We sell construction kits online to families with children of eight and up. We want a new model for the range: a tracked recovery vehicle with a dozer blade, a cab and a slewing crane with a hook, worked by air that the child pumps by hand.

1. 30,000 kits a year.
2. It must fit our construction system: 15 mm grid, 4 mm axles, headed studs (head 4 mm, neck 2.9 mm, 3 mm high) and matching undercut grooves. Its pieces should serve in other models too.
3. The hook picks up 100 g from the floor beside the front of the vehicle and swings it across the front. It reaches down to 25 mm above the floor and up to at least 125 mm.
4. Twenty pump strokes or fewer, by a child, give one full lift with that load.
5. The load stays up when the child lets go. A full lift takes at least half a second.
6. Pump and control stand a 50 N push. Everything under pressure stands 4 bar.
7. With the boom raised over the front, and every control at full travel, it fits within 240 x 125 x 220 mm high. It weighs at most 310 g.
8. The tracks turn when it is pushed over a table, and do not skid.
9. The child builds it and takes it apart without tools or glue. There are no batteries.
10. It travels as loose pieces in a parcel that may drop 1 m. Leaks would be our main cause of returns, so whatever holds air arrives ready made and tested, and customers cannot open it.
11. It meets EN 71 for this age, for use indoors.

The maker is an injection moulder of construction toys. It can tune fits to 0.03 mm. Its hand labour is kept for the air units, and it does no painting.

## Design

**What 100 g asks of the air**

The boom's pivot stands 61 mm above the floor and its tip axle is about 161 mm away. The load makes 0.98 N x 161 mm = 158 N mm there. Boom and hook, about 35 g, add some 26 N mm. The lifting force acts on a lever of 20 mm with the boom down, so it must be 184 / 20 = 9.2 N.

The other cases come from rough hands: 50 N on pump or control, and 4 bar in anything that holds air.

**Two cylinders, on the 15 mm grid**

One cylinder of 13 mm bore gives about 10 N at 1 bar after seal friction, which leaves almost no margin. One with twice the area needs a bore of 18.4 mm and no longer fits the grid. I use two of 13 mm bore and 20 mm stroke, one at each side of the boom. Each has to give 4.6 N. The stroke swings the boom through 57 degrees and takes the hook's throat from about 18 to 159 mm above the floor.

The same cylinder serves as the pump, so one set of tools makes all three.

**Storing the strokes**

Pumping straight into the cylinders would lift in jerks and keep both hands busy. A tank lets the child pump first and steer afterwards. At 60 mm long and 30 mm across it holds about 29 ml.

A pump stroke moves 133 mm2 x 20 mm = 2.7 ml. Fifteen strokes should give about 1 bar, allowing for dead space. Filling both cylinders takes 5.3 ml, so the pressure falls to 2 x 29 / 34.3 - 1 = 0.7 bar. Each cylinder then still pushes 6.4 N. At 1 bar the pump needs 13.3 N for the air and some 3 N for friction.

**Where the crane stands**

The slew axis lies 15 mm ahead of the rear axle. Over the front, a load at full reach then hangs 161 - 105 = 56 mm beyond the front axle. With the slew axis midway it would hang 101 mm beyond. The price is paid at the rear, where the overhang is 146 mm.

Pump, tank and valve ride on the turret, behind the slew axis. On the chassis, their hoses would cross the slew joint and wind up. Now none crosses it.

A 60 mm turntable slides on the deck. A collet grips a plain headed axle that turns in the deck. Its nut, tightened by hand, should hold about 30 N, where I expect the load to pull with 8 N.

**Holding and slowing the boom**

A hand valve with three clicked positions feeds one end of both cylinders and vents the other. Its centre shuts supply and both cylinder lines, so trapped air holds the load. Throttles of 0.25 mm in supply and exhaust slow the boom.

A 50 N push on the 14 mm lever makes 0.7 N m. A lug on the knob takes this at a radius of 5 mm: 140 N over 9.6 mm2 is 15 MPa in shear. The valve's shaft is spared this torque, but not a side force of about 140 - 50 = 90 N; its bending has still to be worked out.

**Two axles of steel**

At 4 bar each cylinder pushes 46 N on the rod axle, 15 mm outside the block that carries it. In a 4 mm axle that gives 46 x 15 / 6.28 = 110 MPa, too much for acetal. This axle and the boom's pivot are stainless steel. Their ends are chamfered and lie flush with or inside the pieces round them. The other axles are acetal.

**Pieces that grip, run and spring**

Studs and axles of 4 mm grip in grooves of 3.92 mm and bores of 3.85 to 3.94 mm, and run in bores of 4.2 mm. These small differences use the moulder's 0.03 mm.

- Blocks are PA6, which bears being slid on and off.
- Girders, struts and the 120 x 60 mm deck are ABS, which stays flat.
- Clips, toothed washers, wheels and rods are acetal, for spring and low friction.

All are injection moulded: the short clip alone runs to 12 x 30,000 = 360,000 a year. Grooves and bores lie along the pull or on slides. Most blocks are cored to walls of about 1 to 1.6 mm, which saves mass and avoids sinks. Colour is in the resin.

**Tracks that turn**

Each track is one pressed EPDM loop with 33 pads. Two inner rails keep it on the wheels. A full-height rail would make the loop stiff, so the rails are slit between the pads down to a 0.9 mm hinge. I estimate 0.3 N of rolling resistance for both loops. Grip is about 0.7 x 2.8 N = 2 N.

**Air units that cannot be opened**

Barrel and caps are polycarbonate. A laser passes through the clear barrel and welds it to the black caps. At 4 bar the 53 N on a cap loads 65 mm2 of weld with 0.8 MPa. Screws or snaps would need another seal and could be undone.

The tank is two ABS shells, welded by ultrasound at a step joint: 250 N over 70 mm2 is 3.6 MPa. The check valve is laser-welded, and the hand valve's cover is hot-staked.

A check valve that the child pushed onto the pump could be pulled off, and leak. So the works presses it onto the pump's nipple and fills the 1.7 mm gap round the root with epoxy. Both pieces are black there, so no laser can weld them. At 4 bar the air pushes the valve off with 3 N: over 16 mm2 of epoxy that is 0.2 MPa.

**Hoses**

The hose is 3.2 x 2 mm soft TPE, bought in and cut into eight lengths. It fits barbed spigots only. Elbows carry it to the cylinders' and tank's stouter conical nipples. The moving hoses bend to no less than three diameters, so they loop wide under the boom and past the ends of the rod axle. The rod seal, a 4 x 1.5 mm O-ring, is also bought.

**Order of building**

The works seals, tests and bags cylinders, tank and valves, the check valve already on the pump. The child builds the boom, then the deck with its axles and blade, then cab and tracks. The turntable follows, and then the turret with boom, valve and pump. Lift cylinders, tank and the last hoses come at the end.

The valve's hoses go on before the pump covers its spigots. The pump slides in from the rear with its check valve on top, above all that stands there by then. All that the child has built comes apart in reverse. A worn cylinder is replaced whole, the pump together with its check valve.

**Check against the brief**

- **Volume and grid:** grid met: studs, grooves and axles are the system's own. For the volume, the hand labour on 5 x 30,000 = 150,000 air units a year has yet to be planned. The conical nipples take only these elbows and the check valve.
- **100 g from the floor:** met by estimate, to be tested with 100 g at 62 degrees. The cab keeps the boom from going right down until it is 62 degrees off the front. With the wheel rims 42 mm from the middle, the load would hang 161 x sin 62 - 42 = 100 mm outside them there, and I would expect tipping from 88 g. A counterweight behind the tank would cure it, but adds mass. So the rims stand 50 mm out, on long axles, hubs and roller pins: tipping starts from (88 x 100 + 283 x 8) / 92 = 120 g. Over the front, to 45 degrees, the estimate is 179 g. Ratings fall to 60 g over the side and 50 g over the rear.
- **Hook height:** met, from 18 mm beside the cab to 159 mm.
- **Strokes:** fifteen expected; to be tested.
- **Load stays up:** to be tested, since it depends on the seals.
- **Lift time:** about 0.7 s expected at 1.5 bar; to be tested, also at higher pressure.
- **50 N and 4 bar:** the stresses worked out above stay within the materials' strength: 110 MPa where the steel yields at about 200, 15 where acetal shears above 30, 3.6 where ABS takes about 40; to be tested. The bending of the valve's shaft, and how hoses and elbows grip at 4 bar, aren't worked out yet. The pump lies off the free slew axis, so the child has to hold the turret while pumping. If the other hand holds the chassis, 50 N at 43 mm above the deck pulls the slew axle with 50 x 43 / 30 = 72 N, against the nut's 30 N: the collet must grip harder. The bead that keeps each rod eye on is the part to watch: at 4 bar, 48 N pulls on its ledge of 1.5 mm2. Its pull-off force must be calculated before release, and the bead deepened if that is less.
- **Size:** met, about 213 x 120 x 196 mm with the pump rod out. The rod reaches 63.5 mm from the middle on its own side, and the track axles 56.5 mm on the other.
- **Mass:** met by estimate, 283 g against 310 g; a kit has still to be weighed.
- **Tracks:** to be tested on real tables.
- **No tools, glue or batteries:** nothing is electric, and all goes together by hand. But the toothed washers take some 30 N, which children of eight have to try.
- **Parcel drop and EN 71:** to be tested.
- **Ready made, tested and closed:** met for cylinders, tank and valves; pump and check valve are tested as one. Their bond has still to be tested against a child's twist, and the pair has to be tried in a real turret. Missed for hoses, elbows and tees: the child pushes these on and can pull them off, so leaks may still start there. Hoses fixed for good would tie all air units into one bundle, and the model doesn't have them. So the release waits for the buyer's answer: may they stay push-on?

design.py (build123d, millimetres) builds the pieces and their assembly, and ends with product, the parts list, where each made piece names the folder of its shop programs. Its other words: bodies: what moves as one, the first standing still; joins: how the copies of a body hold; joints: a tree, each at 0 in the pose drawn; stops: copies that meet at the end of a range; loops: pins that close a linkage; couples: gears, screws, belts and cables; followers: pushed along until they touch; rolls: how it runs on the floor; springs: their two ends; cables: drawn only; order: each copy with the way it comes from, and how far; show: about six seconds of the product at work; along: threaded on before the wire is fixed; limbs: a latch, tab or flap that bends as part of its piece; yearly: how many are made in a year; spec: the ratings, loads, sizes and flows of such a product; drives: what moves each axis; tools: tool points with their payload. Part 1 of 3:

FILE: design.py
"""Pneumatic recovery crawler, built from the moulded pieces of a construction kit."""

import functools
import math

from build123d import *


# The kit's system: a headed stud slides into an undercut groove and holds by friction.
GRID = 15
HALF = GRID / 2
AXLE = 4  # axles, rods and stud heads
TIGHT = 3.92  # grooves, and bores that grip; like the stud, it needs tools tuned to 0.03
SPRUNG = 3.85  # the bores of clips, which spring open with a strain of 0.9%
SNUG = 3.94  # the bores of the stiffer rings: toothed washer and pivot shoe
BEAD = 3.76  # a ring in a socket, which clicks into a groove of its rod
RUN = 4.2  # bores that run
NECK, MOUTH = 2.9, 3
STUD_HIGH, GROOVE_AT = 3, 2
ROUND_DEEP, FLAT_DEEP = 4, 3.1
KEY_LONG, KEY_WIDE = 6.5, 2.9  # the keyed hole of girders and struts
DRAFT = 0.5
PLAY = 0.1  # between neighbours on an axle
LASER_FIT = 0.03  # a side: the press that holds a clear piece on a black one while a laser welds them through it

# Blocks, girders and struts
THIN_BLOCK = 5
WAFFLE_RIM, WAFFLE_RIB, WAFFLE_BOSS, WAFFLE_DEEP = 1.3, 1.4, 6.8, 4.7
CORE_AT, CORE_WIDE, STUD_CORE_AT, STUD_CORE, MIDDLE_CORE = 4.9, 2.8, 4.2, (4.8, 4.1), 3.8
WEDGE_RADIUS = {15: 23, 30: 16.5}  # from a wedge's apex to the middle of its faces
WEDGE_CORE_AT = (0.3, 6.6)
FLANGE, GROOVED_END = 2, 4.2
STRUT_WIDE, STRUT_THICK, STRUT_WEB, STRUT_RIM, STRUT_END = 7.5, 3, 1.4, 1, 4.8
TIE_WIDE = 9.4
CAM_LONG, SLIT, AXLE_CHAMFER = 14, 1, 0.7
CLIP_D, CLIP_GAP, CLIP_SHORT, CLIP_LONG = 7.5, 2.6, 5, 9.7
WASHER_D, WASHER_ROOT, WASHER_THICK, WASHER_TEETH = 11.4, 9, 2.3, 20
WASHER_KEY, WASHER_DISH, WASHER_NUB_AT, WASHER_NUB = 6.2, 0.3, 3.2, 1.2
WING_WIDE, WING_TOP, WING_THICK, WING_HIGH, BAR_THICK = 7.6, 6, 3, 6, 1.5
HINGE_AT, HINGE_BASE, LUG_R, LUG_WIDE, PIN_D, PIN_BELLY, PIN_BORE = 7.5, 14, 3.7, 3.7, 5.4, 5.6, 3.8
PIN_SLIT = 1.2

# Chassis
AXLE_X, AXLE_Z, TRACK_AXLE = 60, 13, 113
SIDE_Y = 22.5  # the middle of each row of blocks, in chassis and turret
DECK_LONG, DECK_WIDE, DECK_THICK = 120, 60, 7.5
DECK_X = -7.5
DECK_UNDER = AXLE_Z + HALF + THIN_BLOCK
DECK_Z, DECK_TOP = DECK_UNDER + DECK_THICK / 2, DECK_UNDER + DECK_THICK
DECK_FRONT, DECK_REAR = DECK_X - DECK_LONG / 2, DECK_X + DECK_LONG / 2
SLOT_LONG, SLOT_SHORT = 24, 9
WINDOW_Y, WINDOW, OBLONG_Y, OBLONG = 8.5, (7.5, 5), 15, (8.5, 3.3)
LATTICE = (1.9, 1.6, 3.8)  # half base, tip and base of the triangles beside the middle holes
WHEEL_R, WHEEL_WIDE, WHEEL_HUB, RIM_V = 11, 6, 7, 1.6
TRACK_STRETCH = 0.5  # the loop is moulded this far inside the wheels' rims, which stretch it by 1%
ROLLER_R, ROLLER_X, ROLLER_Z = 6, (-30, 15), DECK_UNDER - THIN_BLOCK + GROOVE_AT
ROLLER_HUB, ROLLER_PIN = 6, 29
TRACK_Y, TRACK_WIDE, PADS = 47.25, 17.5, 33  # so far out that 100 g beside the cab doesn't tip it
PAD_LONG, PAD_THICK, GROUSER_HIGH, GROUSER_WIDE = 7.4, 1.4, 1.1, 1.2
RAIL_IN, RAIL_OUT, RAIL_HIGH, RAIL_HINGE = 3.4, 5.25, 2.8, 0.9
STRUT_Y = TRACK_Y + WHEEL_WIDE / 2 + 0.25 + STRUT_THICK / 2

# Blade and cab
BLADE_WIDE, BLADE_THICK, BLADE_TILT, BLADE_FOLD = 90, 2, 7.5, 50
CARRIER_WIDE, CARRIER_DEEP, CARRIER_KNEE, UPPER_PLATE_AT, LOWER_PLATE_AT = 30, 12.5, -4, 9, 8.5
POST_X = -30
ROOF_UNDER = DECK_TOP + 2 * GRID
ROOF_Z, ROOF_TOP = ROOF_UNDER + HALF, ROOF_UNDER + GRID
ADAPTER_THICK, ADAPTER_BOSS, ADAPTER_PIN_Y = 3, 0.8, 3.75
PILLAR_LEAN, PILLAR_FOOT = 15, 5

# Turret: its own x points from the boom to the tank.
SLEW_X, SLEW = 45, -20
DISC_R, DISC_THICK, DISC_TOP, DISC_SLOTS, DISC_SLOT_FROM, DISC_V = 30, 5.5, 1.6, 6, 14, 2
HUB_D, HUB_DEEP, HUB_FLANGE, HUB_FLANGE_THICK, HUB_KEY = 8, 4.5, 15.5, 1.8, (13, 2.4)
HUB_PITCH, HUB_THREAD_TOP, JAW_D, JAW_TIP_D, JAW_CONE_AT, JAW_TOP, JAW_SLIT = 1, 6.3, 6.8, 5.6, 7.5, 10.5, 1.4  # thread M8 x 1
NUT_D, NUT_RIBS, NUT_AT = 12, 12, 2.6
TURRET_UNDER = DECK_TOP + DISC_THICK
LOW_Z, HIGH_Z, TURRET_TOP = TURRET_UNDER + HALF, TURRET_UNDER + GRID + HALF, TURRET_UNDER + 2 * GRID
PUMP_X, PUMP_Z = 15, TURRET_TOP + HINGE_AT
TANK_X, TANK_R, TANK_LONG, TANK_SEAM, TANK_WALL = 41.25, 15, 60, 15, 1.9
TANK_CROWN, TANK_LAP, TANK_FOOT, TANK_OVER, TANK_PORT_X = 1.1, 2.5, 9, 15.2, 7.5
WELD_RIDGE, WELD_RIDGE_WIDE, WELD_PLAY = 0.4, 0.5, 0.04  # the energy director, and the play of the tongue that bears it
TANK_Z = TURRET_UNDER + GRID + TANK_OVER

# Boom
BOOM_RISE, SHOE_HIGH, SHOE_GRIP = 51.5, 5, 8
LINK_LEAN = 10
LINK_SWING, HOOK_SWING = [-33.5, 206.5], [-115.5, 122]  # until the hook meets the boom's tip
HOOK_AT, HOOK_R, HOOK_THROAT, HOOK_THICK, HOOK_BLOCK = (-2.6, -10.8), 6.4, 3.8, 3, 8
HOOK_POINT, HOOK_SHANK, HOOK_BOSS = 1.1, (2, -4.9), 1.2  # point and shank leave a mouth of 6

# Air parts: bore 13, stroke 20
BARREL_D, BORE, BARREL_LONG, BASE_CAP, ROD_CAP = 15, 13, 30, 4.5, 10.5
BARREL_MOUTH, BARREL_LEAD, SPIGOT_HIGH, SPIGOT_BORE = 13.5, 0.8, 1.7, 11
PORT_Y, ROD_PORT_Z, PISTON_STOP, RIDGE_WIDE = 4.7, 3, 0.5, 5
BAND, SEAL_HIGH, SEAL_LIP, SEAL_BEVEL, SEAL_SQUEEZE, SEAL_GRIP, COLLAR_D = 2, 3.5, 2.2, 0.4, 0.2, 2.5, 5
ROD_TO_EYE, EYE_D, EYE_WIDE, EYE_SOCKET, EYE_FLOOR = 45, 8, 4.8, 7, 2.8
ROD_SEAL_D, ROD_SEAL_CORD, ROD_SEAL_SEAT, ROD_SEAL_DEEP, RETAINER_D, RETAINER_THICK = 4, 1.5, 6.4, 2.9, 7.4, 1
PISTON_IN = BASE_CAP + PISTON_STOP + BAND / 2 + SEAL_HIGH
PISTON_OUT = BASE_CAP + BARREL_LONG - PISTON_STOP - BAND / 2 - SEAL_HIGH
PUMP_PISTON = 16
NIPPLE_ROOT, NIPPLE_TIP, NIPPLE_WAY = 3.1, 2.6, 0.7
NIPPLE_LONG, NIPPLE_FOOT, AIRWAY = 6, 0.7, 1
STAND_OFF, SOCKET_DEEP, ELBOW_FIT, CHECK_FIT = 1.7, 5.6, 0.05, 0.035  # a fitting seats on the nipple's cone, clear of its foot
ELBOW_D, ELBOW_GRIP, ELBOW_HIGH, ELBOW_NECK, ELBOW_ARM, ELBOW_RIBS = 5.8, 6.3, 10.3, 3, 5.2, 24
HOSE_D, HOSE_BORE, HOSE_ON, HOSE_SPIGOT, HOSE_BARB, ELBOW_WAY = 3.2, 2, 3.5, 2.4, 2.7, 0.8
TEE_WIDE, TEE_FRONT, TEE_BACK, TEE_X, TEE_DIP = 4.2, 4, 2.5, 62.5, 10
CHECK_R, CHECK_HIGH, CHECK_BORE, CHECK_SEAT, CHECK_STEP, CHECK_END, CHECK_SPIGOT = 4.4, 9.4, 5, -3, 4.6, 9, 7.2
CHECK_DISC, CHECK_LIFT, CHECK_SPRING, CHECK_OUT, CHECK_THROAT, CHECK_PORT = 0.8, 0.8, 8, 24.5, 0.6, 2.2
CHECK_INTAKE, CHECK_WINDOW = 2.6, 2.2
CHECK_BEADS = (5.4, 7.2)
SPRING_D, SPRING_WIRE, SPRING_FREE = 3.2, 0.2, 8.6
VALVE_ROOM, VALVE_PORT_R, VALVE_COVER, VALVE_WALL, VALVE_SEAL, VALVE_SQUEEZE = 12, 3.3, 2, 3, 2.5, 0.5
VALVE_FLOOR, VALVE_MOUTH, VALVE_SEAL_D, THROTTLE, ROTOR_DISC, ROTOR_COLLAR = 1, 12.2, 10.3, 0.25, 2.6, 6.4
DETENT_R, DETENT_FROM, DETENT_DEEP, DETENT_FLANK, DETENT_NUB = 5.3, 9.5, 0.3, 50, 1.4
POST_AT, POST_D, POST_HEAD = 5.6, 2.2, (3.4, 1)
LEAF_AT, LEAF_THICK, LEAF_WIDE = 5, 0.9, 3
VALVE_TURN, KNOB_D, KNOB_LEVER, KNOB_HIGH, KNOB_SEAT = 45, 13, 14, 7.5, 5
KNOB_STOP_R, KNOB_STOP_D, KNOB_STOP_ARC, KNOB_STOP_HIGH, KNOB_BEAD_AT, SHAFT_FLAT = 5, 2.2, 15, 1.7, 3.4, 1.3

LOW = (Align.CENTER, Align.CENTER, Align.MIN)
HIGH = (Align.CENTER, Align.CENTER, Align.MAX)
X, Y, Z = Vector(1, 0, 0), Vector(0, 1, 0), Vector(0, 0, 1)
SIDES = (-1, 1)  # near, far


def sin(degrees):
    return math.sin(math.radians(degrees))


def cos(degrees):
    return math.cos(math.radians(degrees))


def facing(at, z, y=Y):
    """A place at a point, with its z and y along the given ways."""
    return Plane(at, x_dir=y.cross(z), z_dir=z).location


def bend(angle):
    """From a wedge's grooved face to its studded one."""
    return Pos(-WEDGE_RADIUS[angle], 0, 0) * Rot(0, -angle, 0) * Pos(WEDGE_RADIUS[angle], 0, 0)


def outline(*corners):
    """A closed figure through its corners, whichever way round they are given."""
    turn = sum(a[0] * b[1] - b[0] * a[1] for a, b in zip(corners, corners[1:] + corners[:1]))
    with BuildSketch() as figure:
        Polygon(*(corners if turn > 0 else corners[::-1]), align=None)
    return figure.sketch


def turned(*corners):
    """The solid of a profile (radius, height) about z."""
    with BuildPart() as solid:
        with BuildSketch(Plane.XZ):
            add(outline(*corners))
        revolve(axis=Axis.Z)
    return solid.part


def star(outer, root, count, tip=0.0):
    """A toothed outline; tip is the share of the pitch that each crest takes."""
    steps = [(0, root), (0.5 - tip / 2, outer), (0.5 + tip / 2, outer)] if tip else [(0, root), (0.5, outer)]
    return outline(*((d / 2 * cos(360 * (k + f) / count), d / 2 * sin(360 * (k + f) / count)) for k in range(count) for f, d in steps))


@functools.cache
def stud_section():
    with BuildSketch() as section:
        with Locations((0, GROOVE_AT)):
            Circle(AXLE / 2)
        Rectangle(NECK, GROOVE_AT)
        with Locations((0, STUD_HIGH)):
            Rectangle(GRID, STUD_HIGH + 0.2, align=(Align.CENTER, Align.MAX), mode=Mode.INTERSECT)
    return section.sketch


@functools.cache
def stud():
    """The kit's stud on z = 0. It has the groove's section both ways, so it enters in either."""
    with BuildPart() as head:
        for plane, mode in ((Plane.XZ, Mode.ADD), (Plane.YZ, Mode.INTERSECT)):
            with BuildSketch(plane):
                add(stud_section())
            extrude(amount=AXLE, both=True, mode=mode)
    return head.part


@functools.cache
def groove(length, deep=ROUND_DEEP):
    """The room of the kit's groove, along y, under z = 0."""
    with BuildPart() as room:
        with BuildSketch(Plane.XZ):
            with Locations((0, -GROOVE_AT)):
                Circle(TIGHT / 2)
            Rectangle(MOUTH, 2 * GROOVE_AT)
            with Locations((0, -deep)):
                Rectangle(GRID, GRID, align=(Align.CENTER, Align.MAX), mode=Mode.SUBTRACT)
        extrude(amount=length / 2, both=True)
    return room.part


@functools.cache
def keyed_hole(d, long=KEY_LONG, wide=KEY_WIDE):
    """The room of a keyed hole through z = 0, its slot along x."""
    with BuildPart() as room:
        Cylinder(d / 2, 2 * STRUT_THICK)
        Box(long, wide, 2 * STRUT_THICK)
    return room.part


@functools.cache
def nipple():
    """A conical nipple on z = 0, without its airway."""
    r = NIPPLE_ROOT / 2
    return turned((0, -0.5), (r + 0.5, -0.5), (r + 0.5, 0), (r, NIPPLE_FOOT), (NIPPLE_TIP / 2, NIPPLE_LONG), (0, NIPPLE_LONG))


def socket(grip):
    """The room of the cone that seats on a nipple, from its mouth on z = 0, that tight a side. A size 0.1 off only seats it 1 mm sooner or later."""
    mouth, floor = (NIPPLE_ROOT / 2 - grip - (NIPPLE_ROOT - NIPPLE_TIP) / 2 * (z - NIPPLE_FOOT) / (NIPPLE_LONG - NIPPLE_FOOT)
                    for z in (STAND_OFF, STAND_OFF + SOCKET_DEEP))
    return turned((0, 0), (mouth, 0), (floor, SOCKET_DEEP), (0, SOCKET_DEEP))


@functools.cache
def hose_spigot():
    """A barbed spigot on z = 0, without its airway."""
    r = HOSE_SPIGOT / 2
    return turned((0, 0), (r, 0), (r, HOSE_ON - 1.2), (HOSE_BARB / 2, HOSE_ON - 1.2), (r, HOSE_ON), (0, HOSE_ON))


def rim_groove(r, deep, wide):
    """The room of a V groove in a rim of radius r."""
    return turned((r - deep, -0.5), (r, -wide / 2), (r + 1, -wide / 2), (r + 1, wide / 2), (r, wide / 2), (r - deep, 0.5))


# Blocks. Their seating faces stay square: nylon strips off the 7.5 between parting and edge.


def make_block_5():
    with BuildPart() as block:
        Box(GRID, GRID, THIN_BLOCK, align=LOW)
        with Locations(facing((0, 0, 0), -Z)):
            add(groove(GRID), mode=Mode.SUBTRACT)
        with BuildSketch():  # cored out beside the groove
            with GridLocations(2 * CORE_AT, 0, 2, 1):
                Rectangle(CORE_WIDE, GRID - 3)
        extrude(amount=THIN_BLOCK - 1.6, taper=DRAFT, mode=Mode.SUBTRACT)
        with Locations((0, 0, THIN_BLOCK)):
            add(stud())
    return block.part


def make_block_7():
    with BuildPart() as block:
        Box(GRID, GRID, HALF)
        with Locations(*(facing(s * HALF * X, s * X) for s in SIDES)):
            add(groove(GRID), mode=Mode.SUBTRACT)
        with Locations(*(facing(s * HALF / 2 * Z, s * Z) for s in SIDES)):
            add(groove(GRID, FLAT_DEEP), mode=Mode.SUBTRACT)
    return block.part


def block_30_grooves(end):
    """The rooms of the long grooves, up to that height. The one on -x begins at a wall, which takes the thrust on the boom's pivot."""
    starts = ((X, 0), (Y, 0), (-X, HALF - AXLE / 2), (-Y, 0))
    return [facing(way * HALF + (start + end) / 2 * Z, way, Z) * groove(end - start) for way, start in starts]


def make_block_30():
    grooves = block_30_grooves(2 * GRID)
    with BuildPart() as block:
        Box(GRID, GRID, 2 * GRID, align=LOW)
        add(grooves, mode=Mode.SUBTRACT)
        with Locations(facing((0, 0, 0), -Z)):
            add(groove(GRID), mode=Mode.SUBTRACT)
        with BuildSketch(Plane.XY.offset(2 * GRID)):  # cored out from the studded end
            with GridLocations(2 * CORE_AT, 2 * CORE_AT, 2, 2):
                Rectangle(CORE_WIDE + 0.4, CORE_WIDE + 0.4)
        extrude(amount=-(2 * GRID - 1.5), taper=DRAFT, mode=Mode.SUBTRACT)
        with BuildSketch():  # and down its middle
            Circle(MIDDLE_CORE / 2)
        extrude(amount=2 * GRID - 2, taper=DRAFT, mode=Mode.SUBTRACT)
        with Locations((0, 0, 2 * GRID)):
            add(stud())
    return block.part


def make_bored_block():
    with BuildPart() as block:
        Box(GRID, GRID, GRID)
        for s in SIDES:  # the pockets go deeper between the grooves
            for wide, deep in ((GRID - 2 * WAFFLE_RIM, WAFFLE_DEEP), (GRID - 2 * ROUND_DEEP - 1.6, HALF - 0.8)):
                with BuildSketch(Plane.XZ.offset(s * HALF)):
                    Rectangle(wide, GRID - 2 * WAFFLE_RIM)
                    Rectangle(GRID, WAFFLE_RIB, mode=Mode.SUBTRACT)
                    Rectangle(WAFFLE_RIB, GRID, mode=Mode.SUBTRACT)
                    Circle(WAFFLE_BOSS / 2, mode=Mode.SUBTRACT)
                extrude(amount=-s * deep, mode=Mode.SUBTRACT)
        Cylinder(RUN / 2, GRID, rotation=(90, 0, 0), mode=Mode.SUBTRACT)
        with Locations(*(facing(s * HALF * X, s * X, Z) for s in SIDES)):
            add(groove(GRID), mode=Mode.SUBTRACT)
        with Locations(*(facing(s * HALF * Z, s * Z) for s in SIDES)):
            add(stud())
    return block.part


def make_grooved_block():
    """Its end groove grips an axle: at the boom's tip, and behind the blade."""
    with BuildPart() as block:
        Box(GRID, GRID, GRID, align=LOW)
        with Locations(facing(GRID * Z, Z), *(facing(s * HALF * X + HALF * Z, s * X) for s in SIDES)):
            add(groove(GRID), mode=Mode.SUBTRACT)
        with BuildSketch():  # cored out round the stud
            with GridLocations(0, 2 * STUD_CORE_AT, 1, 2):
                Rectangle(*STUD_CORE)
        extrude(amount=GRID - ROUND_DEEP - 1.2, taper=DRAFT, mode=Mode.SUBTRACT)
        with BuildSketch():
            with GridLocations(2 * CORE_AT, 0, 2, 1):
                Rectangle(CORE_WIDE, GRID - 2.4)
        extrude(amount=HALF - AXLE / 2 - 1.2, taper=DRAFT, mode=Mode.SUBTRACT)
        with BuildSketch(Plane.XY.offset(GRID)):
            with GridLocations(2 * CORE_AT, 0, 2, 1):
                Rectangle(CORE_WIDE, GRID - 2.4)
        extrude(amount=-(HALF - AXLE / 2 - 1.2), taper=DRAFT, mode=Mode.SUBTRACT)
        with Locations(facing((0, 0, 0), -Z)):
            add(stud())
    return block.part


def wedge_cores(angle):
    """The hollows on both sides of a wedge's groove."""
    radius, slope = WEDGE_RADIUS[angle], math.tan(math.radians(angle))
    inner, thin, thick = AXLE / 2 + 0.9, (radius - HALF) / cos(angle) - radius + 1.2, HALF - 1.3
    high = (radius + inner) * slope - 1.7
    with BuildSketch(Plane.XZ) as hollows:
        add(outline((inner, 0), (thick, 0), (thick - high * math.tan(math.radians(angle / 2)), high), (inner, high)))
        add(outline((thin, 0), (-inner, 0), (-inner, (radius - inner) * slope - 1.7), (thin, (radius + thin) * slope - 1.7)))
    return extrude(hollows.sketch, amount=HALF - 1.5, both=True, mode=Mode.PRIVATE)


def make_wedge(angle):
    radius = WEDGE_RADIUS[angle]
    far = [((radius + s * HALF) * cos(angle) - radius, (radius + s * HALF) * sin(angle)) for s in SIDES]
    under_stud = bend(angle).position.Z - ROUND_DEEP
    with BuildPart() as wedge:
        with BuildSketch(Plane.XZ):
            add(outline(((radius - HALF) / cos(angle) - radius, 0), (HALF, 0), far[1], far[0]))
        extrude(amount=HALF, both=True)
        with Locations(facing((0, 0, 0), -Z)):
            add(groove(GRID), mode=Mode.SUBTRACT)
        add(wedge_cores(angle), mode=Mode.SUBTRACT)
        if under_stud > AXLE:  # a thick wedge is cored from its far side too
            with BuildSketch(Plane.XZ.offset(-HALF)):
                with Locations(WEDGE_CORE_AT):
                    Circle(CORE_WIDE / 2)
            extrude(amount=GRID - FLANGE, taper=DRAFT, mode=Mode.SUBTRACT)
        with Locations(bend(angle)):
            add(stud())
    return wedge.part


def make_corner():
    inner = HALF - GROOVED_END
    with BuildPart() as corner:
        Box(GRID, GRID, GRID, align=LOW)
        with BuildSketch(Plane.YZ.offset(-inner)):
            with Locations((inner, FLANGE)):
                Rectangle(GRID, GRID, align=(Align.MAX, Align.MIN))
        extrude(amount=GRID, taper=-DRAFT, mode=Mode.SUBTRACT)
        with Locations(facing((-HALF, 0, HALF), -X, Z), facing((0, HALF, HALF), Y, Z)):
            add(groove(GRID, FLAT_DEEP), mode=Mode.SUBTRACT)
        with BuildSketch():  # the cored edge opens as a slit between the two walls
            with Locations((-inner - 0.9, inner + 0.9)):
                Rectangle(3.6, 3.6)
        extrude(amount=GRID - 1, taper=DRAFT, mode=Mode.SUBTRACT)
        with Locations(facing((0, 0, 0), -Z)):
            add(stud())
    return corner.part


def make_pivot_shoe():
    """The boom's foot. Its slit eye grips the axle over the middle only, so that this goes in with some 25 N."""
    half = [(RUN / 2 + 0.3, HALF), (RUN / 2, HALF - 0.3), (RUN / 2, SHOE_GRIP / 2 + 0.3), (SNUG / 2, SHOE_GRIP / 2)]
    with BuildPart() as shoe:
        with BuildSketch(Plane.XZ):
            add(outline((-HALF, SHOE_HIGH), (HALF, SHOE_HIGH), (HALF, SHOE_HIGH - FLANGE), (-HALF, SHOE_HIGH - FLANGE)))
            Circle(EYE_D / 2)
            Rectangle(EYE_D, SHOE_HIGH, align=(Align.CENTER, Align.MIN))
            Rectangle(EYE_D, SLIT, align=(Align.MIN, Align.CENTER), mode=Mode.SUBTRACT)
        extrude(amount=HALF, both=True)
        add(turned((0, HALF), *half, *((radius, -z) for radius, z in half[::-1]), (0, -HALF)), rotation=(90, 0, 0), mode=Mode.SUBTRACT)
        with Locations((0, 0, SHOE_HIGH)):
            add(stud())
    return shoe.part


def make_spring_cam():
    """Joins two facing grooves: a stud above, a slit rail below."""
    with BuildPart() as cam:
        with BuildSketch(Plane.XZ):
            add(stud_section(), rotation=180)
            Rectangle(GRID, 1, align=(Align.CENTER, Align.MIN), mode=Mode.SUBTRACT)
            with Locations((0, -STUD_HIGH)):
                SlotOverall(STUD_HIGH - 0.4, SLIT, rotation=90, mode=Mode.SUBTRACT)
        extrude(amount=CAM_LONG / 2, both=True)
        add(stud())
    return cam.part


def make_girder(length):
    """An angle with keyed holes, between a grooved end and a studded one."""
    wall = -HALF + FLANGE
    holes = [HALF + k * GRID for k in range(round(length / GRID))]
    with BuildPart() as girder:
        with BuildSketch(Plane.XZ):
            Rectangle(GRID, length, align=(Align.CENTER, Align.MIN))
        extrude(amount=HALF, both=True, taper=DRAFT)
        with BuildSketch(Plane.XZ.offset(-wall)):
            with Locations((wall, GROOVED_END)):
                Rectangle(GRID, length - GROOVED_END - FLANGE, align=Align.MIN)
        extrude(amount=-GRID, taper=-DRAFT, mode=Mode.SUBTRACT)
        with Locations(*(Plane(z * Z + way * wall, x_dir=Z, z_dir=way) for z in holes for way in (X, Y))):
            add(keyed_hole(TIGHT), mode=Mode.SUBTRACT)
        with Locations(facing((0, HALF - AXLE / 2 - 0.2, 0), -Z)):
            add(groove(GRID, FLAT_DEEP), mode=Mode.SUBTRACT)
        with Locations((0, 0, length)):
            add(stud())
    return girder.part


def make_strut(length, hole, wide=STRUT_WIDE, key=0):
    holes = [-length / 2 + k * GRID for k in range(round(length / GRID) + 1)]
    with BuildPart() as strut:
        with BuildSketch():
            SlotOverall(length + 2 * STRUT_END, wide)
        extrude(amount=STRUT_THICK / 2, both=True)
        for s in SIDES:
            with BuildSketch(Plane.XY.offset(s * STRUT_THICK / 2)):
                with Locations(*((x + HALF, 0) for x in holes[:-1])):
                    Rectangle(GRID - KEY_LONG - 2 * STRUT_RIM, wide - 2 * STRUT_RIM)
            extrude(amount=-s * (STRUT_THICK - STRUT_WEB) / 2, mode=Mode.SUBTRACT)
            with BuildSketch(Plane.XY.offset(s * STRUT_THICK / 2)):
                with Locations(*((x, 0) for x in holes)):
                    Circle(STRUT_WIDE / 2 - STRUT_RIM)
            extrude(amount=-s * 0.4, mode=Mode.SUBTRACT)
        with Locations(*(Pos(x, 0, 0) * Rot(0, 0, key) for x in holes)):
            add(keyed_hole(hole), mode=Mode.SUBTRACT)
    return strut.part


def make_roof_tie():
    """Its keys lie crosswise, in line with those of the struts above it."""
    return make_strut(GRID, RUN, TIE_WIDE, 90)


def make_rivet(grip):
    """Goes through keyed holes and locks with a quarter turn; its wing stands on z = 0."""
    with BuildPart() as rivet:
        with BuildSketch():
            RectangleRounded(WING_WIDE, WING_THICK + 0.4, 0.6)
        extrude(amount=WING_HIGH, taper=4)
        with BuildSketch(Plane.XZ) as wing:
            add(outline((-WING_WIDE / 2 - 0.1, 0), (WING_WIDE / 2 + 0.1, 0), (WING_TOP / 2, WING_HIGH), (-WING_TOP / 2, WING_HIGH)))
            fillet(wing.vertices().group_by(Axis.Y)[-1], 1)
        extrude(amount=WING_THICK, both=True, mode=Mode.INTERSECT)
        Cylinder(AXLE / 2, grip, align=HIGH)
        with BuildSketch(Plane.YZ):
            add(outline((-1.35, -grip), (1.35, -grip), (1.1, -grip - BAR_THICK), (-1.1, -grip - BAR_THICK)))
        extrude(amount=KEY_LONG / 2 - 0.3, both=True)
    return rivet.part


def make_axle(length):
    """Moulded, with rounded ends."""
    with BuildPart() as axle:
        Cylinder(AXLE / 2, length)
        fillet(axle.edges().filter_by(GeomType.CIRCLE), 1)
    return axle.part


def make_steel_axle(length):
    """For the boom's pivot and the rod eyes: the 46 N of a cylinder at 4 bar bend it to 110 MPa."""
    with BuildPart() as axle:
        Cylinder(AXLE / 2, length)
        chamfer(axle.edges().filter_by(GeomType.CIRCLE), AXLE_CHAMFER)
    return axle.part


def make_track_axle():
    with BuildPart() as axle:
        Cylinder(AXLE / 2, TRACK_AXLE)
        chamfer(axle.edges().filter_by(GeomType.CIRCLE), AXLE_CHAMFER)
        with Locations(*((0, 0, s * TRACK_AXLE / 2) for s in SIDES)):
            Box(SLIT, AXLE, 2 * GROOVE_AT, mode=Mode.SUBTRACT)
    return axle.part


def make_sleeve():
    with BuildPart() as sleeve:
        Cylinder(CLIP_D / 2, GRID - PLAY)
        Cylinder(RUN / 2, GRID, mode=Mode.SUBTRACT)
        chamfer(sleeve.edges().filter_by(GeomType.CIRCLE), 0.3)
    return sleeve.part


def make_clip(length):
    with BuildPart() as clip:
        with BuildSketch():
            Circle(CLIP_D / 2)
            Circle(SPRUNG / 2, mode=Mode.SUBTRACT)
            add(outline((0, -CLIP_GAP / 2), (2, -CLIP_GAP / 2), (4, -2.2), (4, 2.2), (2, CLIP_GAP / 2), (0, CLIP_GAP / 2)), mode=Mode.SUBTRACT)
        extrude(amount=length / 2, both=True)
    return clip.part


def make_toothed_washer():
    """The round-ended key slot lets the ring spring, so that it slides on its axle with some 30 N. The teeth are for the fingers, the nubs for a rivet's bar."""
    r, floor, bore = WASHER_D / 2, WASHER_THICK - WASHER_DISH, SNUG / 2
    with BuildPart() as washer:
        with BuildSketch():
            add(star(WASHER_D, WASHER_ROOT, WASHER_TEETH, tip=0.3), rotation=180 / WASHER_TEETH)
        extrude(amount=WASHER_THICK)
        add(turned((WASHER_ROOT / 2 + 0.2, WASHER_THICK), (r + 0.2, WASHER_THICK), (r + 0.2, WASHER_THICK - 1)), mode=Mode.SUBTRACT)
        add(turned((0, 0), (bore + 0.3, 0), (bore, 0.3), (bore, floor - 0.3), (bore + 0.3, floor), (WASHER_ROOT / 2 - 0.6, floor),
                   (WASHER_ROOT / 2 - 0.3, WASHER_THICK), (0, WASHER_THICK)), mode=Mode.SUBTRACT)
        with BuildSketch():
            SlotOverall(WASHER_KEY, KEY_WIDE)
        extrude(amount=WASHER_THICK, mode=Mode.SUBTRACT)
        with BuildSketch(Plane.XY.offset(floor)):
            with PolarLocations(WASHER_NUB_AT, 4, start_angle=45):
                Circle(WASHER_NUB / 2)
        extrude(amount=WASHER_DISH, taper=30)
    return washer.part


def hinge_side():
    """Seen along the pin, a hinge half stays within 45 degrees of it, so that the two fold square."""
    b = HINGE_BASE / 2
    with BuildSketch() as side:
        add(outline((-b, 0), (b, 0), (b, HINGE_AT - b - 0.05), (0, HINGE_AT - 0.05), (-b, HINGE_AT - b - 0.05)))
        with Locations((0, HINGE_AT)):
            Circle(LUG_R)
    return side.sketch


def make_hinge_claw():
    with BuildPart() as claw:
        with BuildSketch(Plane.XZ):
            add(hinge_side())
        extrude(amount=HALF, both=True)
        with Locations(facing(HINGE_AT * Z, Y, Z)):
            Cylinder(LUG_R + 0.15, GRID - 2 * LUG_WIDE, mode=Mode.SUBTRACT)
            Cylinder(PIN_D / 2 - 0.04, GRID, mode=Mode.SUBTRACT)
        with Locations(facing((0, 0, 0), -Z)):
            add(stud())
    return claw.part


def make_hinge_tongue():
    with BuildPart() as tongue:
        with BuildSketch(Plane.XZ):
            add(hinge_side())
        extrude(amount=HALF, both=True)
        with Locations(*(facing((0, s * (HALF - LUG_WIDE - PLAY), HINGE_AT), s * Y, Z) for s in SIDES)):
            Cylinder(LUG_R + 0.15, HALF, align=LOW, mode=Mode.SUBTRACT)
        with Locations(facing(HINGE_AT * Z, Y, Z)):
            Cylinder(PIN_BELLY / 2 + PLAY, GRID, mode=Mode.SUBTRACT)
        with Locations(facing((0, 0, 0), -Z)):
            add(groove(GRID, FLAT_DEEP), mode=Mode.SUBTRACT)
    return tongue.part


def make_hinge_pin():
    """Slit along its length, it springs through the claw's lugs with 15 N. Its belly clicks in between them, and carries the tongue."""
    r, belly, end, lug = PIN_D / 2, PIN_BELLY / 2, HALF - 0.2, HALF - LUG_WIDE - PLAY
    half = [(PIN_BORE / 2, end), (r - 0.2, end), (r, end - 0.3), (r, lug), (belly, lug - 0.2)]
    with BuildPart() as pin:
        add(turned(*half, *((radius, -z) for radius, z in half[::-1])))
        Box(PIN_BELLY, PIN_SLIT, GRID, align=(Align.MIN, Align.CENTER, Align.CENTER), mode=Mode.SUBTRACT)
    return pin.part


# Chassis


def deck_columns():
    """The places of the base plate's slots; long and short ones alternate."""
    return [k * HALF for k in range(-7, 8)]


def make_base_plate():
    columns = deck_columns()
    wide, tip, base = LATTICE
    with BuildPart() as plate:
        with BuildSketch():
            Rectangle(DECK_LONG, DECK_WIDE)
        extrude(amount=DECK_THICK / 2, both=True, taper=DRAFT)
        with BuildSketch():
            with Locations(*((x, 0) for x in columns)):
                Circle(RUN / 2)
            for s in SIDES:
                with Locations(*((x, s * WINDOW_Y) for x in columns[1::2])):
                    Rectangle(*WINDOW)
                with Locations(*((x, s * OBLONG_Y) for x in columns[1::2])):
                    SlotOverall(*OBLONG)
                with Locations(*((x + HALF / 2, 0) for x in columns[:-1])):
                    add(outline((0, s * tip), (wide, s * base), (-wide, s * base)))
        extrude(amount=DECK_THICK / 2 + 0.5, both=True, taper=-DRAFT, mode=Mode.SUBTRACT)
        for places, length in ((columns[::2], SLOT_LONG), (columns[1::2], SLOT_SHORT)):
            with Locations(*(facing((x, s * DECK_WIDE / 2, up * DECK_THICK / 2), up * Z) for x in places for s in SIDES for up in SIDES)):
                add(groove(2 * length, FLAT_DEEP), mode=Mode.SUBTRACT)
        with Locations(*(facing(s * DECK_LONG / 2 * X, s * X) for s in SIDES)):
            add(groove(DECK_WIDE + 2), mode=Mode.SUBTRACT)
    return plate.part


WHEEL_REACH = TRACK_Y - DECK_WIDE / 2 - WASHER_THICK - 3 * PLAY  # the hub's length on the inner side
ROLLER_REACH = TRACK_Y - DECK_WIDE / 2 - 2 * PLAY


def make_wheel():
    w, hub, rim = WHEEL_WIDE / 2, WHEEL_HUB / 2, WHEEL_R - RIM_V - 1.2
    with BuildPart() as wheel:
        add(turned((RUN / 2, -WHEEL_REACH), (hub - 0.2, -WHEEL_REACH), (hub, -0.8), (rim - 0.3, -0.8), (rim, -w), (WHEEL_R, -w), (WHEEL_R, w),
                   (rim, w), (rim - 0.3, 0.8), (hub, 0.8), (hub - 0.1, w), (RUN / 2, w)))
        add(rim_groove(WHEEL_R, RIM_V, WHEEL_WIDE - 2.6), mode=Mode.SUBTRACT)
    return wheel.part


def make_roller():
    w, hub = WHEEL_WIDE / 2, ROLLER_HUB / 2
    with BuildPart() as roller:
        add(turned((RUN / 2, -ROLLER_REACH), (hub, -ROLLER_REACH), (hub + 0.1, -w), (ROLLER_R, -w), (ROLLER_R, w), (RUN / 2, w)))
        add(rim_groove(ROLLER_R, RIM_V + 0.4, WHEEL_WIDE - 2.6), mode=Mode.SUBTRACT)
        with Locations((0, 0, w)):
            Box(KEY_LONG - 0.6, KEY_WIDE, 2, mode=Mode.SUBTRACT)
    return roller.part


def make_roller_pin():
    """Its split head bears on z = 0."""
    with BuildPart() as pin:
        add(turned((0, -ROLLER_PIN), (1.4, -ROLLER_PIN), (AXLE / 2, 0.6 - ROLLER_PIN), (AXLE / 2, 0), (2.5, 0), (2.5, 0.4), (1.6, 1.6), (0, 1.6)))
        with Locations((0, 0, 1)):
            Box(HALF, SLIT, 4, mode=Mode.SUBTRACT)
    return pin.part


def track_line(out=0.0):
    """The loop round wheels and rollers, that far outside the pads' backs."""
    rims = [*((s * AXLE_X, AXLE_Z, WHEEL_R - TRACK_STRETCH) for s in SIDES), *((x, ROLLER_Z, ROLLER_R) for x in ROLLER_X[::-1])]
    pairs = list(zip(rims, rims[1:] + rims[:1]))
    leaves = [math.degrees(math.atan2(b[1] - a[1], b[0] - a[0]) - math.acos((a[2] - b[2]) / math.dist(a[:2], b[:2]))) for a, b in pairs]

    def on(rim, angle):
        return rim[0] + (rim[2] + out) * cos(angle), rim[1] + (rim[2] + out) * sin(angle)

    edges = []
    for (a, b), come, go in zip(pairs, leaves, leaves[1:] + leaves[:1]):
        edges.append(Edge.make_line(on(a, come), on(b, come)))
        edges.append(Edge.make_three_point_arc(on(b, come), on(b, come + (go - come) % 360 / 2), on(b, go)))
    return edges


def pad_places():
    """Evenly spaced along the hinges' middle, which keeps its length; each place lies on its pad's back."""
    inside = RAIL_HIGH - RAIL_HINGE / 2
    edges = track_line(-inside)
    pitch = sum(e.length for e in edges) / PADS
    places = []
    for k in range(PADS):
        run, rest = (AXLE_X + pitch / 2) % pitch + k * pitch, list(edges)
        while run > rest[0].length:
            run -= rest.pop(0).length
        share = run / rest[0].length
        places.append(Plane(rest[0] @ share, x_dir=rest[0] % share).location * Pos(0, -inside))
    return places


def make_track():
    """One rubber loop: pads with two grousers each, on two rails that flank the wheels."""
    a, b, tip = PAD_LONG / 2, PAD_LONG / 2 - GROUSER_WIDE, -PAD_THICK - GROUSER_HIGH
    with BuildPart() as track:
        with BuildSketch():
            with Locations(*pad_places()):
                add(outline((0.1 - a, -PAD_THICK / 2), (a - 0.1, -PAD_THICK / 2), (a - 0.2, RAIL_HIGH + 1), (0.2 - a, RAIL_HIGH + 1)))
            add(Face(Wire(track_line(RAIL_HINGE - RAIL_HIGH))))
            add(Face(Wire(track_line(-RAIL_HIGH))), mode=Mode.SUBTRACT)
        extrude(amount=RAIL_OUT, both=True)
        Box(4 * AXLE_X, 4 * AXLE_X, 2 * RAIL_IN, mode=Mode.SUBTRACT)
        with BuildSketch():
            with Locations(*pad_places()):
                add(outline((-a, 0), (a, 0), (a, tip), (b + 0.2, tip), (b, -PAD_THICK), (-b, -PAD_THICK), (-b - 0.2, tip), (-a, tip)))
        extrude(amount=TRACK_WIDE / 2, both=True)
    return track.part


# Blade and cab

UPPER_PLATE = Pos(CARRIER_KNEE + UPPER_PLATE_AT, 0, CARRIER_DEEP)
LOWER_PLATE = Pos(CARRIER_KNEE, 0, CARRIER_DEEP) * Rot(0, BLADE_FOLD, 0) * Pos(-LOWER_PLATE_AT, 0, 0)


def make_blade_plate():
    with BuildPart() as plate:
        Box(GRID, BLADE_WIDE, BLADE_THICK, align=LOW)
        chamfer(plate.edges().group_by(Axis.Z)[-1], 0.3)
        with Locations(*(facing((0, HALF - BLADE_WIDE / 2 + k * GRID, 0), -Z) for k in range(BLADE_WIDE // GRID))):
            add(stud())
            with Locations((0, 0, STUD_HIGH)):
                Box(HALF, SLIT, STUD_HIGH - 0.6, align=HIGH, mode=Mode.SUBTRACT)
    return plate.part


def make_blade_carrier():
    toe, heel = ((LOWER_PLATE * Pos(-AXLE, 0, z)).position for z in (0, -4.4))
    with BuildPart() as carrier:
        with BuildSketch(Plane.XZ):
            add(outline((-HALF, 0), (HALF, 0), (HALF + 1.5, CARRIER_DEEP), (CARRIER_KNEE, CARRIER_DEEP), (toe.X, toe.Z), (heel.X, heel.Z), (-HALF, 9.6)))
        extrude(amount=CARRIER_WIDE / 2, both=True, taper=DRAFT)
        with BuildSketch(Plane.XZ):
            add(outline((-5.9, 1.6), (-3.4, 1.6), (-3.4, 4.7), (3.4, 4.7), (3.4, 1.6), (6, 1.6), (6.7, 7.9), (1.6, 7.9), (1.6, 10.9), (-5.9, 10.9)))
        extrude(amount=CARRIER_WIDE / 2 + 0.5, both=True, taper=-DRAFT, mode=Mode.SUBTRACT)
        with Locations(facing((0, 0, 0), -Z), UPPER_PLATE, LOWER_PLATE):
            add(groove(CARRIER_WIDE + 2, FLAT_DEEP), mode=Mode.SUBTRACT)
    return carrier.part


def make_strut_adapter():
    """A stud behind, two split pins in front; a bead on each keeps its strut on."""
    with BuildPart() as adapter:
        Box(HALF, GRID, ADAPTER_THICK, align=LOW)
        with Locations(*((0, s * ADAPTER_PIN_Y, ADAPTER_THICK) for s in SIDES)):
            top = ADAPTER_BOSS + STRUT_THICK
            add(turned((0, 0), (3, 0), (3, ADAPTER_BOSS), (AXLE / 2, ADAPTER_BOSS), (AXLE / 2, top + PLAY), (AXLE / 2 + PLAY, top + 0.3),
                       (1.6, top + 1), (0, top + 1)))
            with Locations((0, 0, ADAPTER_BOSS)):
                Box(HALF, SLIT, 2 * STRUT_THICK, align=LOW, mode=Mode.SUBTRACT)
        with Locations(facing((0, 0, 0), -Z)):
            add(stud())
    return adapter.part


FLIP = Rot(180, 0, 0)
ROOF_FRONT = facing((POST_X - GRID - HALF, 0, ROOF_Z), -X) * Rot(0, 0, 180) * bend(PILLAR_LEAN)  # the wedges' free faces
DECK_NOSE = facing((DECK_FRONT, 0, DECK_Z), -X)
PILLAR_OFF = Pos(0, 0, ADAPTER_THICK + ADAPTER_BOSS + STRUT_THICK / 2)
PILLAR_TOP = ((DECK_NOSE * PILLAR_OFF).inverse() * ROOF_FRONT * PILLAR_OFF).position


def pillar_line(past):
    """The pillar's middle from hole to hole, and that far past each: upright at the foot, leaning at the head."""
    s, c = sin(PILLAR_LEAN), cos(PILLAR_LEAN)
    radius = ((PILLAR_TOP.X - PILLAR_FOOT) * s + PILLAR_TOP.Z * c) / (1 - c)
    knee, head = (PILLAR_FOOT + radius * s, -radius * (1 - c)), (PILLAR_TOP.X + past * c, PILLAR_TOP.Z - past * s)
    return [Edge.make_line((-past, 0), (PILLAR_FOOT, 0)), Edge.make_tangent_arc((PILLAR_FOOT, 0), X, knee), Edge.make_line(knee, head)]


def make_pillar():
    """A strut of 45 with the bow that it takes between deck and roof moulded in."""
    with BuildPart() as pillar:
        with BuildSketch(Plane.XZ):
            trace(pillar_line(STRUT_END), STRUT_THICK)
        extrude(amount=STRUT_WIDE / 2, both=True)
        fillet([e for e in pillar.edges() if abs(e.length - STRUT_THICK) < 0.01], STRUT_WIDE / 2 - 0.1)
        for thick, mode in ((2 * STRUT_THICK, Mode.SUBTRACT), (STRUT_WEB, Mode.ADD)):
            with BuildSketch(Plane.XZ):
                trace(pillar_line(-KEY_LONG / 2 - STRUT_RIM), thick)
            extrude(amount=STRUT_WIDE / 2 - STRUT_RIM, both=True, mode=mode)
        with Locations(Pos(0, 0, 0), Pos(PILLAR_TOP) * Rot(0, PILLAR_LEAN, 0)):
            add(keyed_hole(TIGHT), mode=Mode.SUBTRACT)
    return pillar.part


# Turret and hook


def make_turntable():
    """A grooved pulley with six radial slots for studs."""
    with BuildPart() as disc:
        Cylinder(DISC_R, DISC_THICK, align=LOW)
        with BuildSketch():  # ribbed underside
            Circle(DISC_R - DISC_V - 1.5)
            with PolarLocations(0, DISC_SLOTS, start_angle=90):
                with Locations((DISC_SLOT_FROM - 1.5, 0)):
                    Rectangle(DISC_R, HALF - 0.5, align=(Align.MIN, Align.CENTER), mode=Mode.SUBTRACT)
        extrude(amount=DISC_THICK - DISC_TOP, mode=Mode.SUBTRACT)
        Cylinder(HUB_D / 2 + 0.1, DISC_THICK, align=LOW, mode=Mode.SUBTRACT)
        Box(HUB_KEY[0] + PLAY, HUB_KEY[1] + PLAY, DISC_THICK, align=LOW, mode=Mode.SUBTRACT)
        with Locations((0, 0, DISC_THICK / 2)):
            add(rim_groove(DISC_R, DISC_V, DISC_THICK - 2), mode=Mode.SUBTRACT)
        with Locations(*(Rot(0, 0, 360 * k / DISC_SLOTS) * Pos(0, DISC_R, DISC_THICK) for k in range(DISC_SLOTS))):
            add(groove(2 * (DISC_R - DISC_SLOT_FROM)), mode=Mode.SUBTRACT)
            with Locations((0, 0, -GROOVE_AT)):
                Box(TIGHT, 2 * (DISC_R - DISC_SLOT_FROM), DISC_THICK, align=HIGH, mode=Mode.SUBTRACT)
    return disc.part


SLEW_HEAD_AT = DECK_UNDER - 2 * PLAY - TURRET_UNDER  # under the deck, from the turntable's top


def make_hub_collet():
    """Keyed into the turntable, which its flange holds down. The nut's cone draws its two jaws onto a plain axle.."""
    r, jaw, bore, grip = HUB_D / 2, JAW_D / 2, RUN / 2, TIGHT / 2
    with BuildPart() as collet:
        add(turned((0, -HUB_DEEP), (r - 0.3, -HUB_DEEP), (r, 0.3 - HUB_DEEP), (r, 0), (HUB_FLANGE / 2, 0), (HUB_FLANGE / 2, HUB_FLANGE_THICK),
                   (r, HUB_FLANGE_THICK), (r, HUB_THREAD_TOP - 0.6), (jaw, HUB_THREAD_TOP), (jaw, JAW_CONE_AT), (JAW_TIP_D / 2, JAW_TOP), (0, JAW_TOP)))
        Box(*HUB_KEY, DISC_TOP, align=HIGH)
        add(turned((0, -HUB_DEEP), (bore + 0.4, -HUB_DEEP), (bore + 0.1, 0.3 - HUB_DEEP), (bore, JAW_TOP - AXLE - 1), (grip, JAW_TOP - AXLE), (grip, JAW_TOP),
                   (0, JAW_TOP)), mode=Mode.SUBTRACT)
        with Locations((0, 0, HUB_FLANGE_THICK)):
            Box(JAW_SLIT, HUB_FLANGE, JAW_TOP, align=LOW, mode=Mode.SUBTRACT)
    return collet.part

def make_hub_ring():
    """The hub's nut, as tightened, short of the flange. Finger-tight it holds the axle with 30 N, where the load pulls with 8."""
    r, bite = HUB_D / 2, (AXLE - TIGHT) / 2
    with BuildPart() as ring:
        with BuildSketch(Plane.XY.offset(NUT_AT)):
            add(star(NUT_D, NUT_D - 1.2, NUT_RIBS, tip=0.5))
        extrude(amount=JAW_TOP - NUT_AT)
        add(turned((0, NUT_AT), (r + 0.4, NUT_AT), (r, NUT_AT + 0.4), (r, JAW_CONE_AT - 0.4), (JAW_D / 2 - bite, JAW_CONE_AT), (JAW_TIP_D / 2 - bite, JAW_TOP),
                   (0, JAW_TOP)), mode=Mode.SUBTRACT)
    return ring.part


def make_slew_axle():
    """A plain axle whose head bears under the deck."""
    r, head, top = AXLE / 2, SLEW_HEAD_AT, JAW_TOP + 1.5
    with BuildPart() as axle:
        add(turned((0, head - 1.6), (AXLE - 0.3, head - 1.6), (AXLE, head), (r, head), (r, top - AXLE_CHAMFER), (r - AXLE_CHAMFER, top), (0, top)))
    return axle.part


def make_hook():
    x, z = HOOK_AT
    with BuildPart() as hook:
        with BuildSketch(Plane.XZ):
            with Locations(HOOK_AT):
                Circle(HOOK_R)
            add(outline((x, -3), (HOOK_SHANK[0], -3), (HOOK_SHANK[0], z), (x, z)))
            with Locations(HOOK_AT):
                Circle(HOOK_THROAT, mode=Mode.SUBTRACT)
            add(outline((x, z - HOOK_POINT), (HALF, z - HOOK_POINT), (HALF, HOOK_SHANK[1]), HOOK_SHANK, (x - HOOK_THROAT * sin(20), z + HOOK_THROAT * cos(20))),
                mode=Mode.SUBTRACT)
        extrude(amount=HOOK_THICK / 2, both=True)
        Box(HOOK_BLOCK, CLIP_SHORT - 2 * PLAY, HOOK_BLOCK)
        Cylinder(AXLE / 2, HOOK_BLOCK / 2 + HOOK_BOSS, align=LOW)
        Cylinder(RUN / 2, GRID, rotation=(90, 0, 0), mode=Mode.SUBTRACT)
    return hook.part


# Cylinder: lift and pump are the same. Barrel, caps and retainer are all polycarbonate, and are laser-welded through the clear piece.
# The piston goes in dry, and gets its silicone oil through the ports once both caps are on.


def cap_spigot():
    """It seats in the barrel's mouth and bore, and is welded all round: 65 mm2 for the 53 N of 4 bar."""
    root, r = BARREL_MOUTH / 2 + LASER_FIT, BORE / 2 + LASER_FIT
    return turned((SPIGOT_BORE / 2, 0), (root, 0), (r, BARREL_LEAD), (r, SPIGOT_HIGH - 0.1), (r - 0.1, SPIGOT_HIGH), (SPIGOT_BORE / 2 + 0.05, SPIGOT_HIGH))


def cap_block(high):
    """A cap's square body on z = 0; its sides on y have draft from x = 0."""
    edge = HALF * (1 - sin(DRAFT))
    with BuildPart() as block:
        with BuildSketch():
            add(outline((-HALF, -edge), (0, -HALF), (HALF, -edge), (HALF, edge), (0, HALF), (-HALF, edge)))
        extrude(amount=high)
    return block.part


def make_barrel():
    """Both mouths are cones of 17 degrees, wider than the seals' lips, which they gather."""
    r, mouth = BORE / 2, BARREL_MOUTH / 2
    with BuildPart() as barrel:
        add(turned((mouth, 0), (BARREL_D / 2, 0), (BARREL_D / 2, BARREL_LONG), (mouth, BARREL_LONG), (r, BARREL_LONG - BARREL_LEAD), (r, BARREL_LEAD)))
    return barrel.part


def make_base_cap():
    with BuildPart() as cap:
        add(cap_block(BASE_CAP))
        with Locations((0, 0, BASE_CAP)):
            add(cap_spigot())
        with BuildSketch(Plane.XY.offset(BASE_CAP)):  # the ridge over the groove stops the piston
            Circle(SPIGOT_BORE / 2 + 0.3)
            Rectangle(GRID, RIDGE_WIDE, mode=Mode.INTERSECT)
        extrude(amount=PISTON_STOP)
        with Locations(facing((0, 0, 0), -Z, X)):
            add(groove(GRID, FLAT_DEEP), mode=Mode.SUBTRACT)
        with BuildSketch():  # cored out beside groove and port
            with Locations((0, CORE_AT)):
                Rectangle(GRID - 2.6, CORE_WIDE)
            with Locations(*((s * 4.1, -CORE_AT) for s in SIDES)):
                Rectangle(4.2, CORE_WIDE)
        extrude(amount=BASE_CAP - 1.6, taper=DRAFT, mode=Mode.SUBTRACT)
        with Locations(facing((0, -HALF, BASE_CAP / 2), -Y, Z)):
            add(nipple())
        with Locations(facing((0, -PORT_Y, BASE_CAP / 2), -Y, Z)):
            Cylinder(NIPPLE_WAY / 2, GRID, align=LOW, mode=Mode.SUBTRACT)
        with Locations((0, -PORT_Y, BASE_CAP / 2 - 0.8)):
            Cylinder(0.7, BASE_CAP, align=LOW, mode=Mode.SUBTRACT)
    return cap.part


def make_rod_cap():
    floor = ROD_PORT_Z + 3.2
    with BuildPart() as cap:
        add(cap_block(ROD_CAP), rotation=(0, 0, 90))
        with Locations(FLIP):
            add(cap_spigot())
        with BuildSketch(Plane.XY.offset(ROD_CAP)):
            Rectangle(GRID - 3, GRID - 3)
        extrude(amount=floor - ROD_CAP, taper=DRAFT, mode=Mode.SUBTRACT)
        add(turned((0, floor), (3.4, floor), (3.2, floor + 3), (0, floor + 3)))
        with Locations(*(facing(way * HALF + ROD_PORT_Z * Z, way, way.cross(Z)) for way in (X, Y, -X))):
            add(groove(GRID, FLAT_DEEP), mode=Mode.SUBTRACT)
        for d, deep in ((RETAINER_D - 2 * LASER_FIT, RETAINER_THICK), (ROD_SEAL_SEAT, ROD_SEAL_DEEP), (RUN, ROD_CAP)):
            Cylinder(d / 2, deep, align=LOW, mode=Mode.SUBTRACT)
        with Locations(facing((0, -HALF, ROD_PORT_Z), -Y, Z)):
            add(nipple())
        with Locations(facing((0, -PORT_Y, ROD_PORT_Z), -Y, Z)):
            Cylinder(NIPPLE_WAY / 2, GRID, align=LOW, mode=Mode.SUBTRACT)
        with Locations((0, -PORT_Y, ROD_PORT_Z + 0.8)):
            Cylinder(0.7, ROD_CAP, align=HIGH, mode=Mode.SUBTRACT)
    return cap.part


ROD_TIP = ROD_TO_EYE - EYE_FLOOR
ROD_GROOVE = (1.4, 2.6, 0.35)  # from the tip to its two sides, and its depth


def make_piston_rod():
    """Each piston seal is stretched over a collar, which keeps it against the band."""
    r, band, collar = AXLE / 2, BORE / 2 - 0.15, COLLAR_D / 2
    seat, end = BAND / 2 + SEAL_GRIP, BAND / 2 + SEAL_HIGH - 0.3
    near, far, deep = ROD_GROOVE
    half = [(band, BAND / 2), (r, BAND / 2), (r, seat), (collar, seat), (collar, seat + 0.3), (r, end)]
    with BuildPart() as rod:
        add(turned((0, -end), *((radius, -z) for radius, z in half[::-1]), *half,
                   (r, ROD_TIP - far), (r - deep, ROD_TIP - far + 0.2), (r - deep, ROD_TIP - near - 0.1), (r, ROD_TIP - near),
                   (r, ROD_TIP - 0.5), (r - 0.5, ROD_TIP), (0, ROD_TIP)))
    return rod.part


def make_piston_seal():
    """A cup with a free lip that the air presses on the barrel, bevelled back to less than the bore.

    Its hub cushions the end of the stroke; a notch lets air under it.
    """
    r, bore, recess = AXLE / 2 - SEAL_SQUEEZE, BORE / 2, COLLAR_D / 2 + PLAY
    with BuildPart() as seal:
        add(turned((r, 0), (bore - 0.6, 0), (bore + SEAL_SQUEEZE, SEAL_LIP - SEAL_BEVEL), (bore - 0.1, SEAL_LIP), (bore - 0.55, SEAL_LIP),
                   (bore - 1.2, 0.85), (4, 0.85), (3.8, SEAL_HIGH), (recess, SEAL_HIGH), (recess, SEAL_GRIP), (r, SEAL_GRIP)))
        with Locations((0, 0, SEAL_HIGH)):
            Box(BORE, SLIT, 1, mode=Mode.SUBTRACT)
    return seal.part


def make_rod_seal():
    with BuildPart() as ring:
        Torus((ROD_SEAL_D + ROD_SEAL_CORD) / 2, ROD_SEAL_CORD / 2)
    return ring.part


def make_seal_retainer():
    """Welded onto the shoulder of its pocket, it shuts the rod seal into its seat and stops the piston."""
    r, bore = RETAINER_D / 2, RUN / 2 + 0.1
    with BuildPart() as retainer:
        add(turned((bore, -PISTON_STOP), (r, -PISTON_STOP), (r, RETAINER_THICK - 0.2), (r - 0.2, RETAINER_THICK), (bore, RETAINER_THICK)))
    return retainer.part


def make_rod_eye():
    """A bead in its socket clicks into the rod's groove, and takes the pull."""
    r, bead = TIGHT / 2, -EYE_FLOOR - ROD_GROOVE[0] - PLAY
    with BuildPart() as eye:
        add(turned((0, -EYE_SOCKET), (3.3, -EYE_SOCKET), (3.1, -EYE_FLOOR), (EYE_WIDE / 2 - 0.2, -1), (0, -1)))
        with Locations(*(facing((0, s * EYE_WIDE / 2, 0), s * Y, Z) for s in SIDES)):
            Cylinder(EYE_D / 2 - 0.1, AXLE, align=LOW, mode=Mode.SUBTRACT)
        Cylinder(EYE_D / 2, EYE_WIDE, rotation=(90, 0, 0))
        Cylinder(RUN / 2, GRID, rotation=(90, 0, 0), mode=Mode.SUBTRACT)
        add(turned((0, -EYE_FLOOR), (r, -EYE_FLOOR), (r, bead), (BEAD / 2, bead - 0.1), (BEAD / 2, bead - 0.6), (r, bead - 0.9), (r, 0.4 - EYE_SOCKET),
                   (r + 0.4, -EYE_SOCKET), (0, -EYE_SOCKET)), mode=Mode.SUBTRACT)
    return eye.part


# Tank: two ABS shells, welded by ultrasound at a step joint: 70 mm2 for the 250 N of 4 bar.
# The cap is drawn as it goes under the horn: its ridge stands on the step, and the seam has still to close by that height

TANK_IN = TANK_R - TANK_WALL
TANK_LAP_R = TANK_R - 0.95


def tank_shell(length):
    """A crowned cup with a foot, its mouth on z = 0, and the fine lines that run along it and cross on its end."""
    with BuildPart() as shell:
        with BuildSketch(Plane.XZ) as wall:
            add(outline((0, 0), (TANK_R, 0), (TANK_R, length - TANK_CROWN), (0, length)))
            fillet(wall.vertices().group_by(Axis.X)[-1].sort_by(Axis.Y)[-1], 1.5)
        revolve(axis=Axis.Z)
        with BuildSketch():
            w = TANK_FOOT / 2
            add(outline((-w, -HALF), (-w, w * sin(DRAFT) - TANK_OVER), (0, -TANK_OVER), (w, w * sin(DRAFT) - TANK_OVER), (w, -HALF)))
        extrude(amount=length - TANK_CROWN - 1.5)
        add(turned((0, 0), (TANK_IN + 0.1, 0), (TANK_IN + 0.1 - length * sin(DRAFT), length - TANK_CROWN - TANK_WALL), (0, length - TANK_WALL)), mode=Mode.SUBTRACT)
        with BuildPart(mode=Mode.PRIVATE) as line:
            with BuildSketch(Plane.XZ):
                add(outline((TANK_R - 0.15, 0), (TANK_R + 1, 0), (TANK_R + 1, length + 1), (0.6, length + 1), (0.6, length - 0.2),
                            (TANK_R - 1.2, length - TANK_CROWN - 0.1), (TANK_R - 0.15, length - TANK_CROWN - 1.2)))
            extrude(amount=0.15, both=True)
        with PolarLocations(0, 4, start_angle=45):
            add(line.part, mode=Mode.SUBTRACT)
        with Locations(facing((0, -TANK_OVER, length - HALF), -Y, Z)):
            add(stud())
    return shell.part


TANK_BODY = TANK_LONG / 2 + TANK_SEAM
TANK_PORT_Z = TANK_BODY - TANK_CROWN * TANK_PORT_X / TANK_R + 0.1


def make_tank_body():
    lap = TANK_LAP_R + WELD_PLAY
    with BuildPart() as body:
        add(tank_shell(TANK_BODY))
        add(turned((0, 0), (lap + 0.2, 0), (lap, 0.4), (lap, TANK_LAP), (0, TANK_LAP)), mode=Mode.SUBTRACT)
        with Locations(*((s * TANK_PORT_X, 0, TANK_PORT_Z) for s in SIDES)):
            add(nipple())
            Cylinder(NIPPLE_WAY / 2, GRID, mode=Mode.SUBTRACT)
    return body.part


def make_tank_cap():
    """Its tongue centres it; the ridge on the tongue's tip melts on the body's step until the shoulders meet."""
    inner = TANK_IN + 0.1
    ridge = (inner + TANK_LAP_R) / 2
    with BuildPart() as cap:
        add(tank_shell(TANK_LONG - TANK_BODY))
        add(turned((inner, 0), (TANK_LAP_R, 0), (TANK_LAP_R, -TANK_LAP), (ridge + WELD_RIDGE_WIDE / 2, -TANK_LAP), (ridge + 0.03, -TANK_LAP - WELD_RIDGE),
                   (ridge - 0.03, -TANK_LAP - WELD_RIDGE), (ridge - WELD_RIDGE_WIDE / 2, -TANK_LAP), (inner + 0.02, -TANK_LAP)))
    return cap.part


# Check valve: one disc lets air in from outside, the other lets it on to the tank. A spring seats each, in any position.
# Body and housing are polycarbonate, laser-welded like the cylinder; the housing shuts the seat in.

CHECK_OUT_SEAT = CHECK_END + 0.8
CHECK_SPRING_AT = CHECK_OUT_SEAT + CHECK_DISC
INTAKE_SPRING_AT = CHECK_SEAT + CHECK_DISC
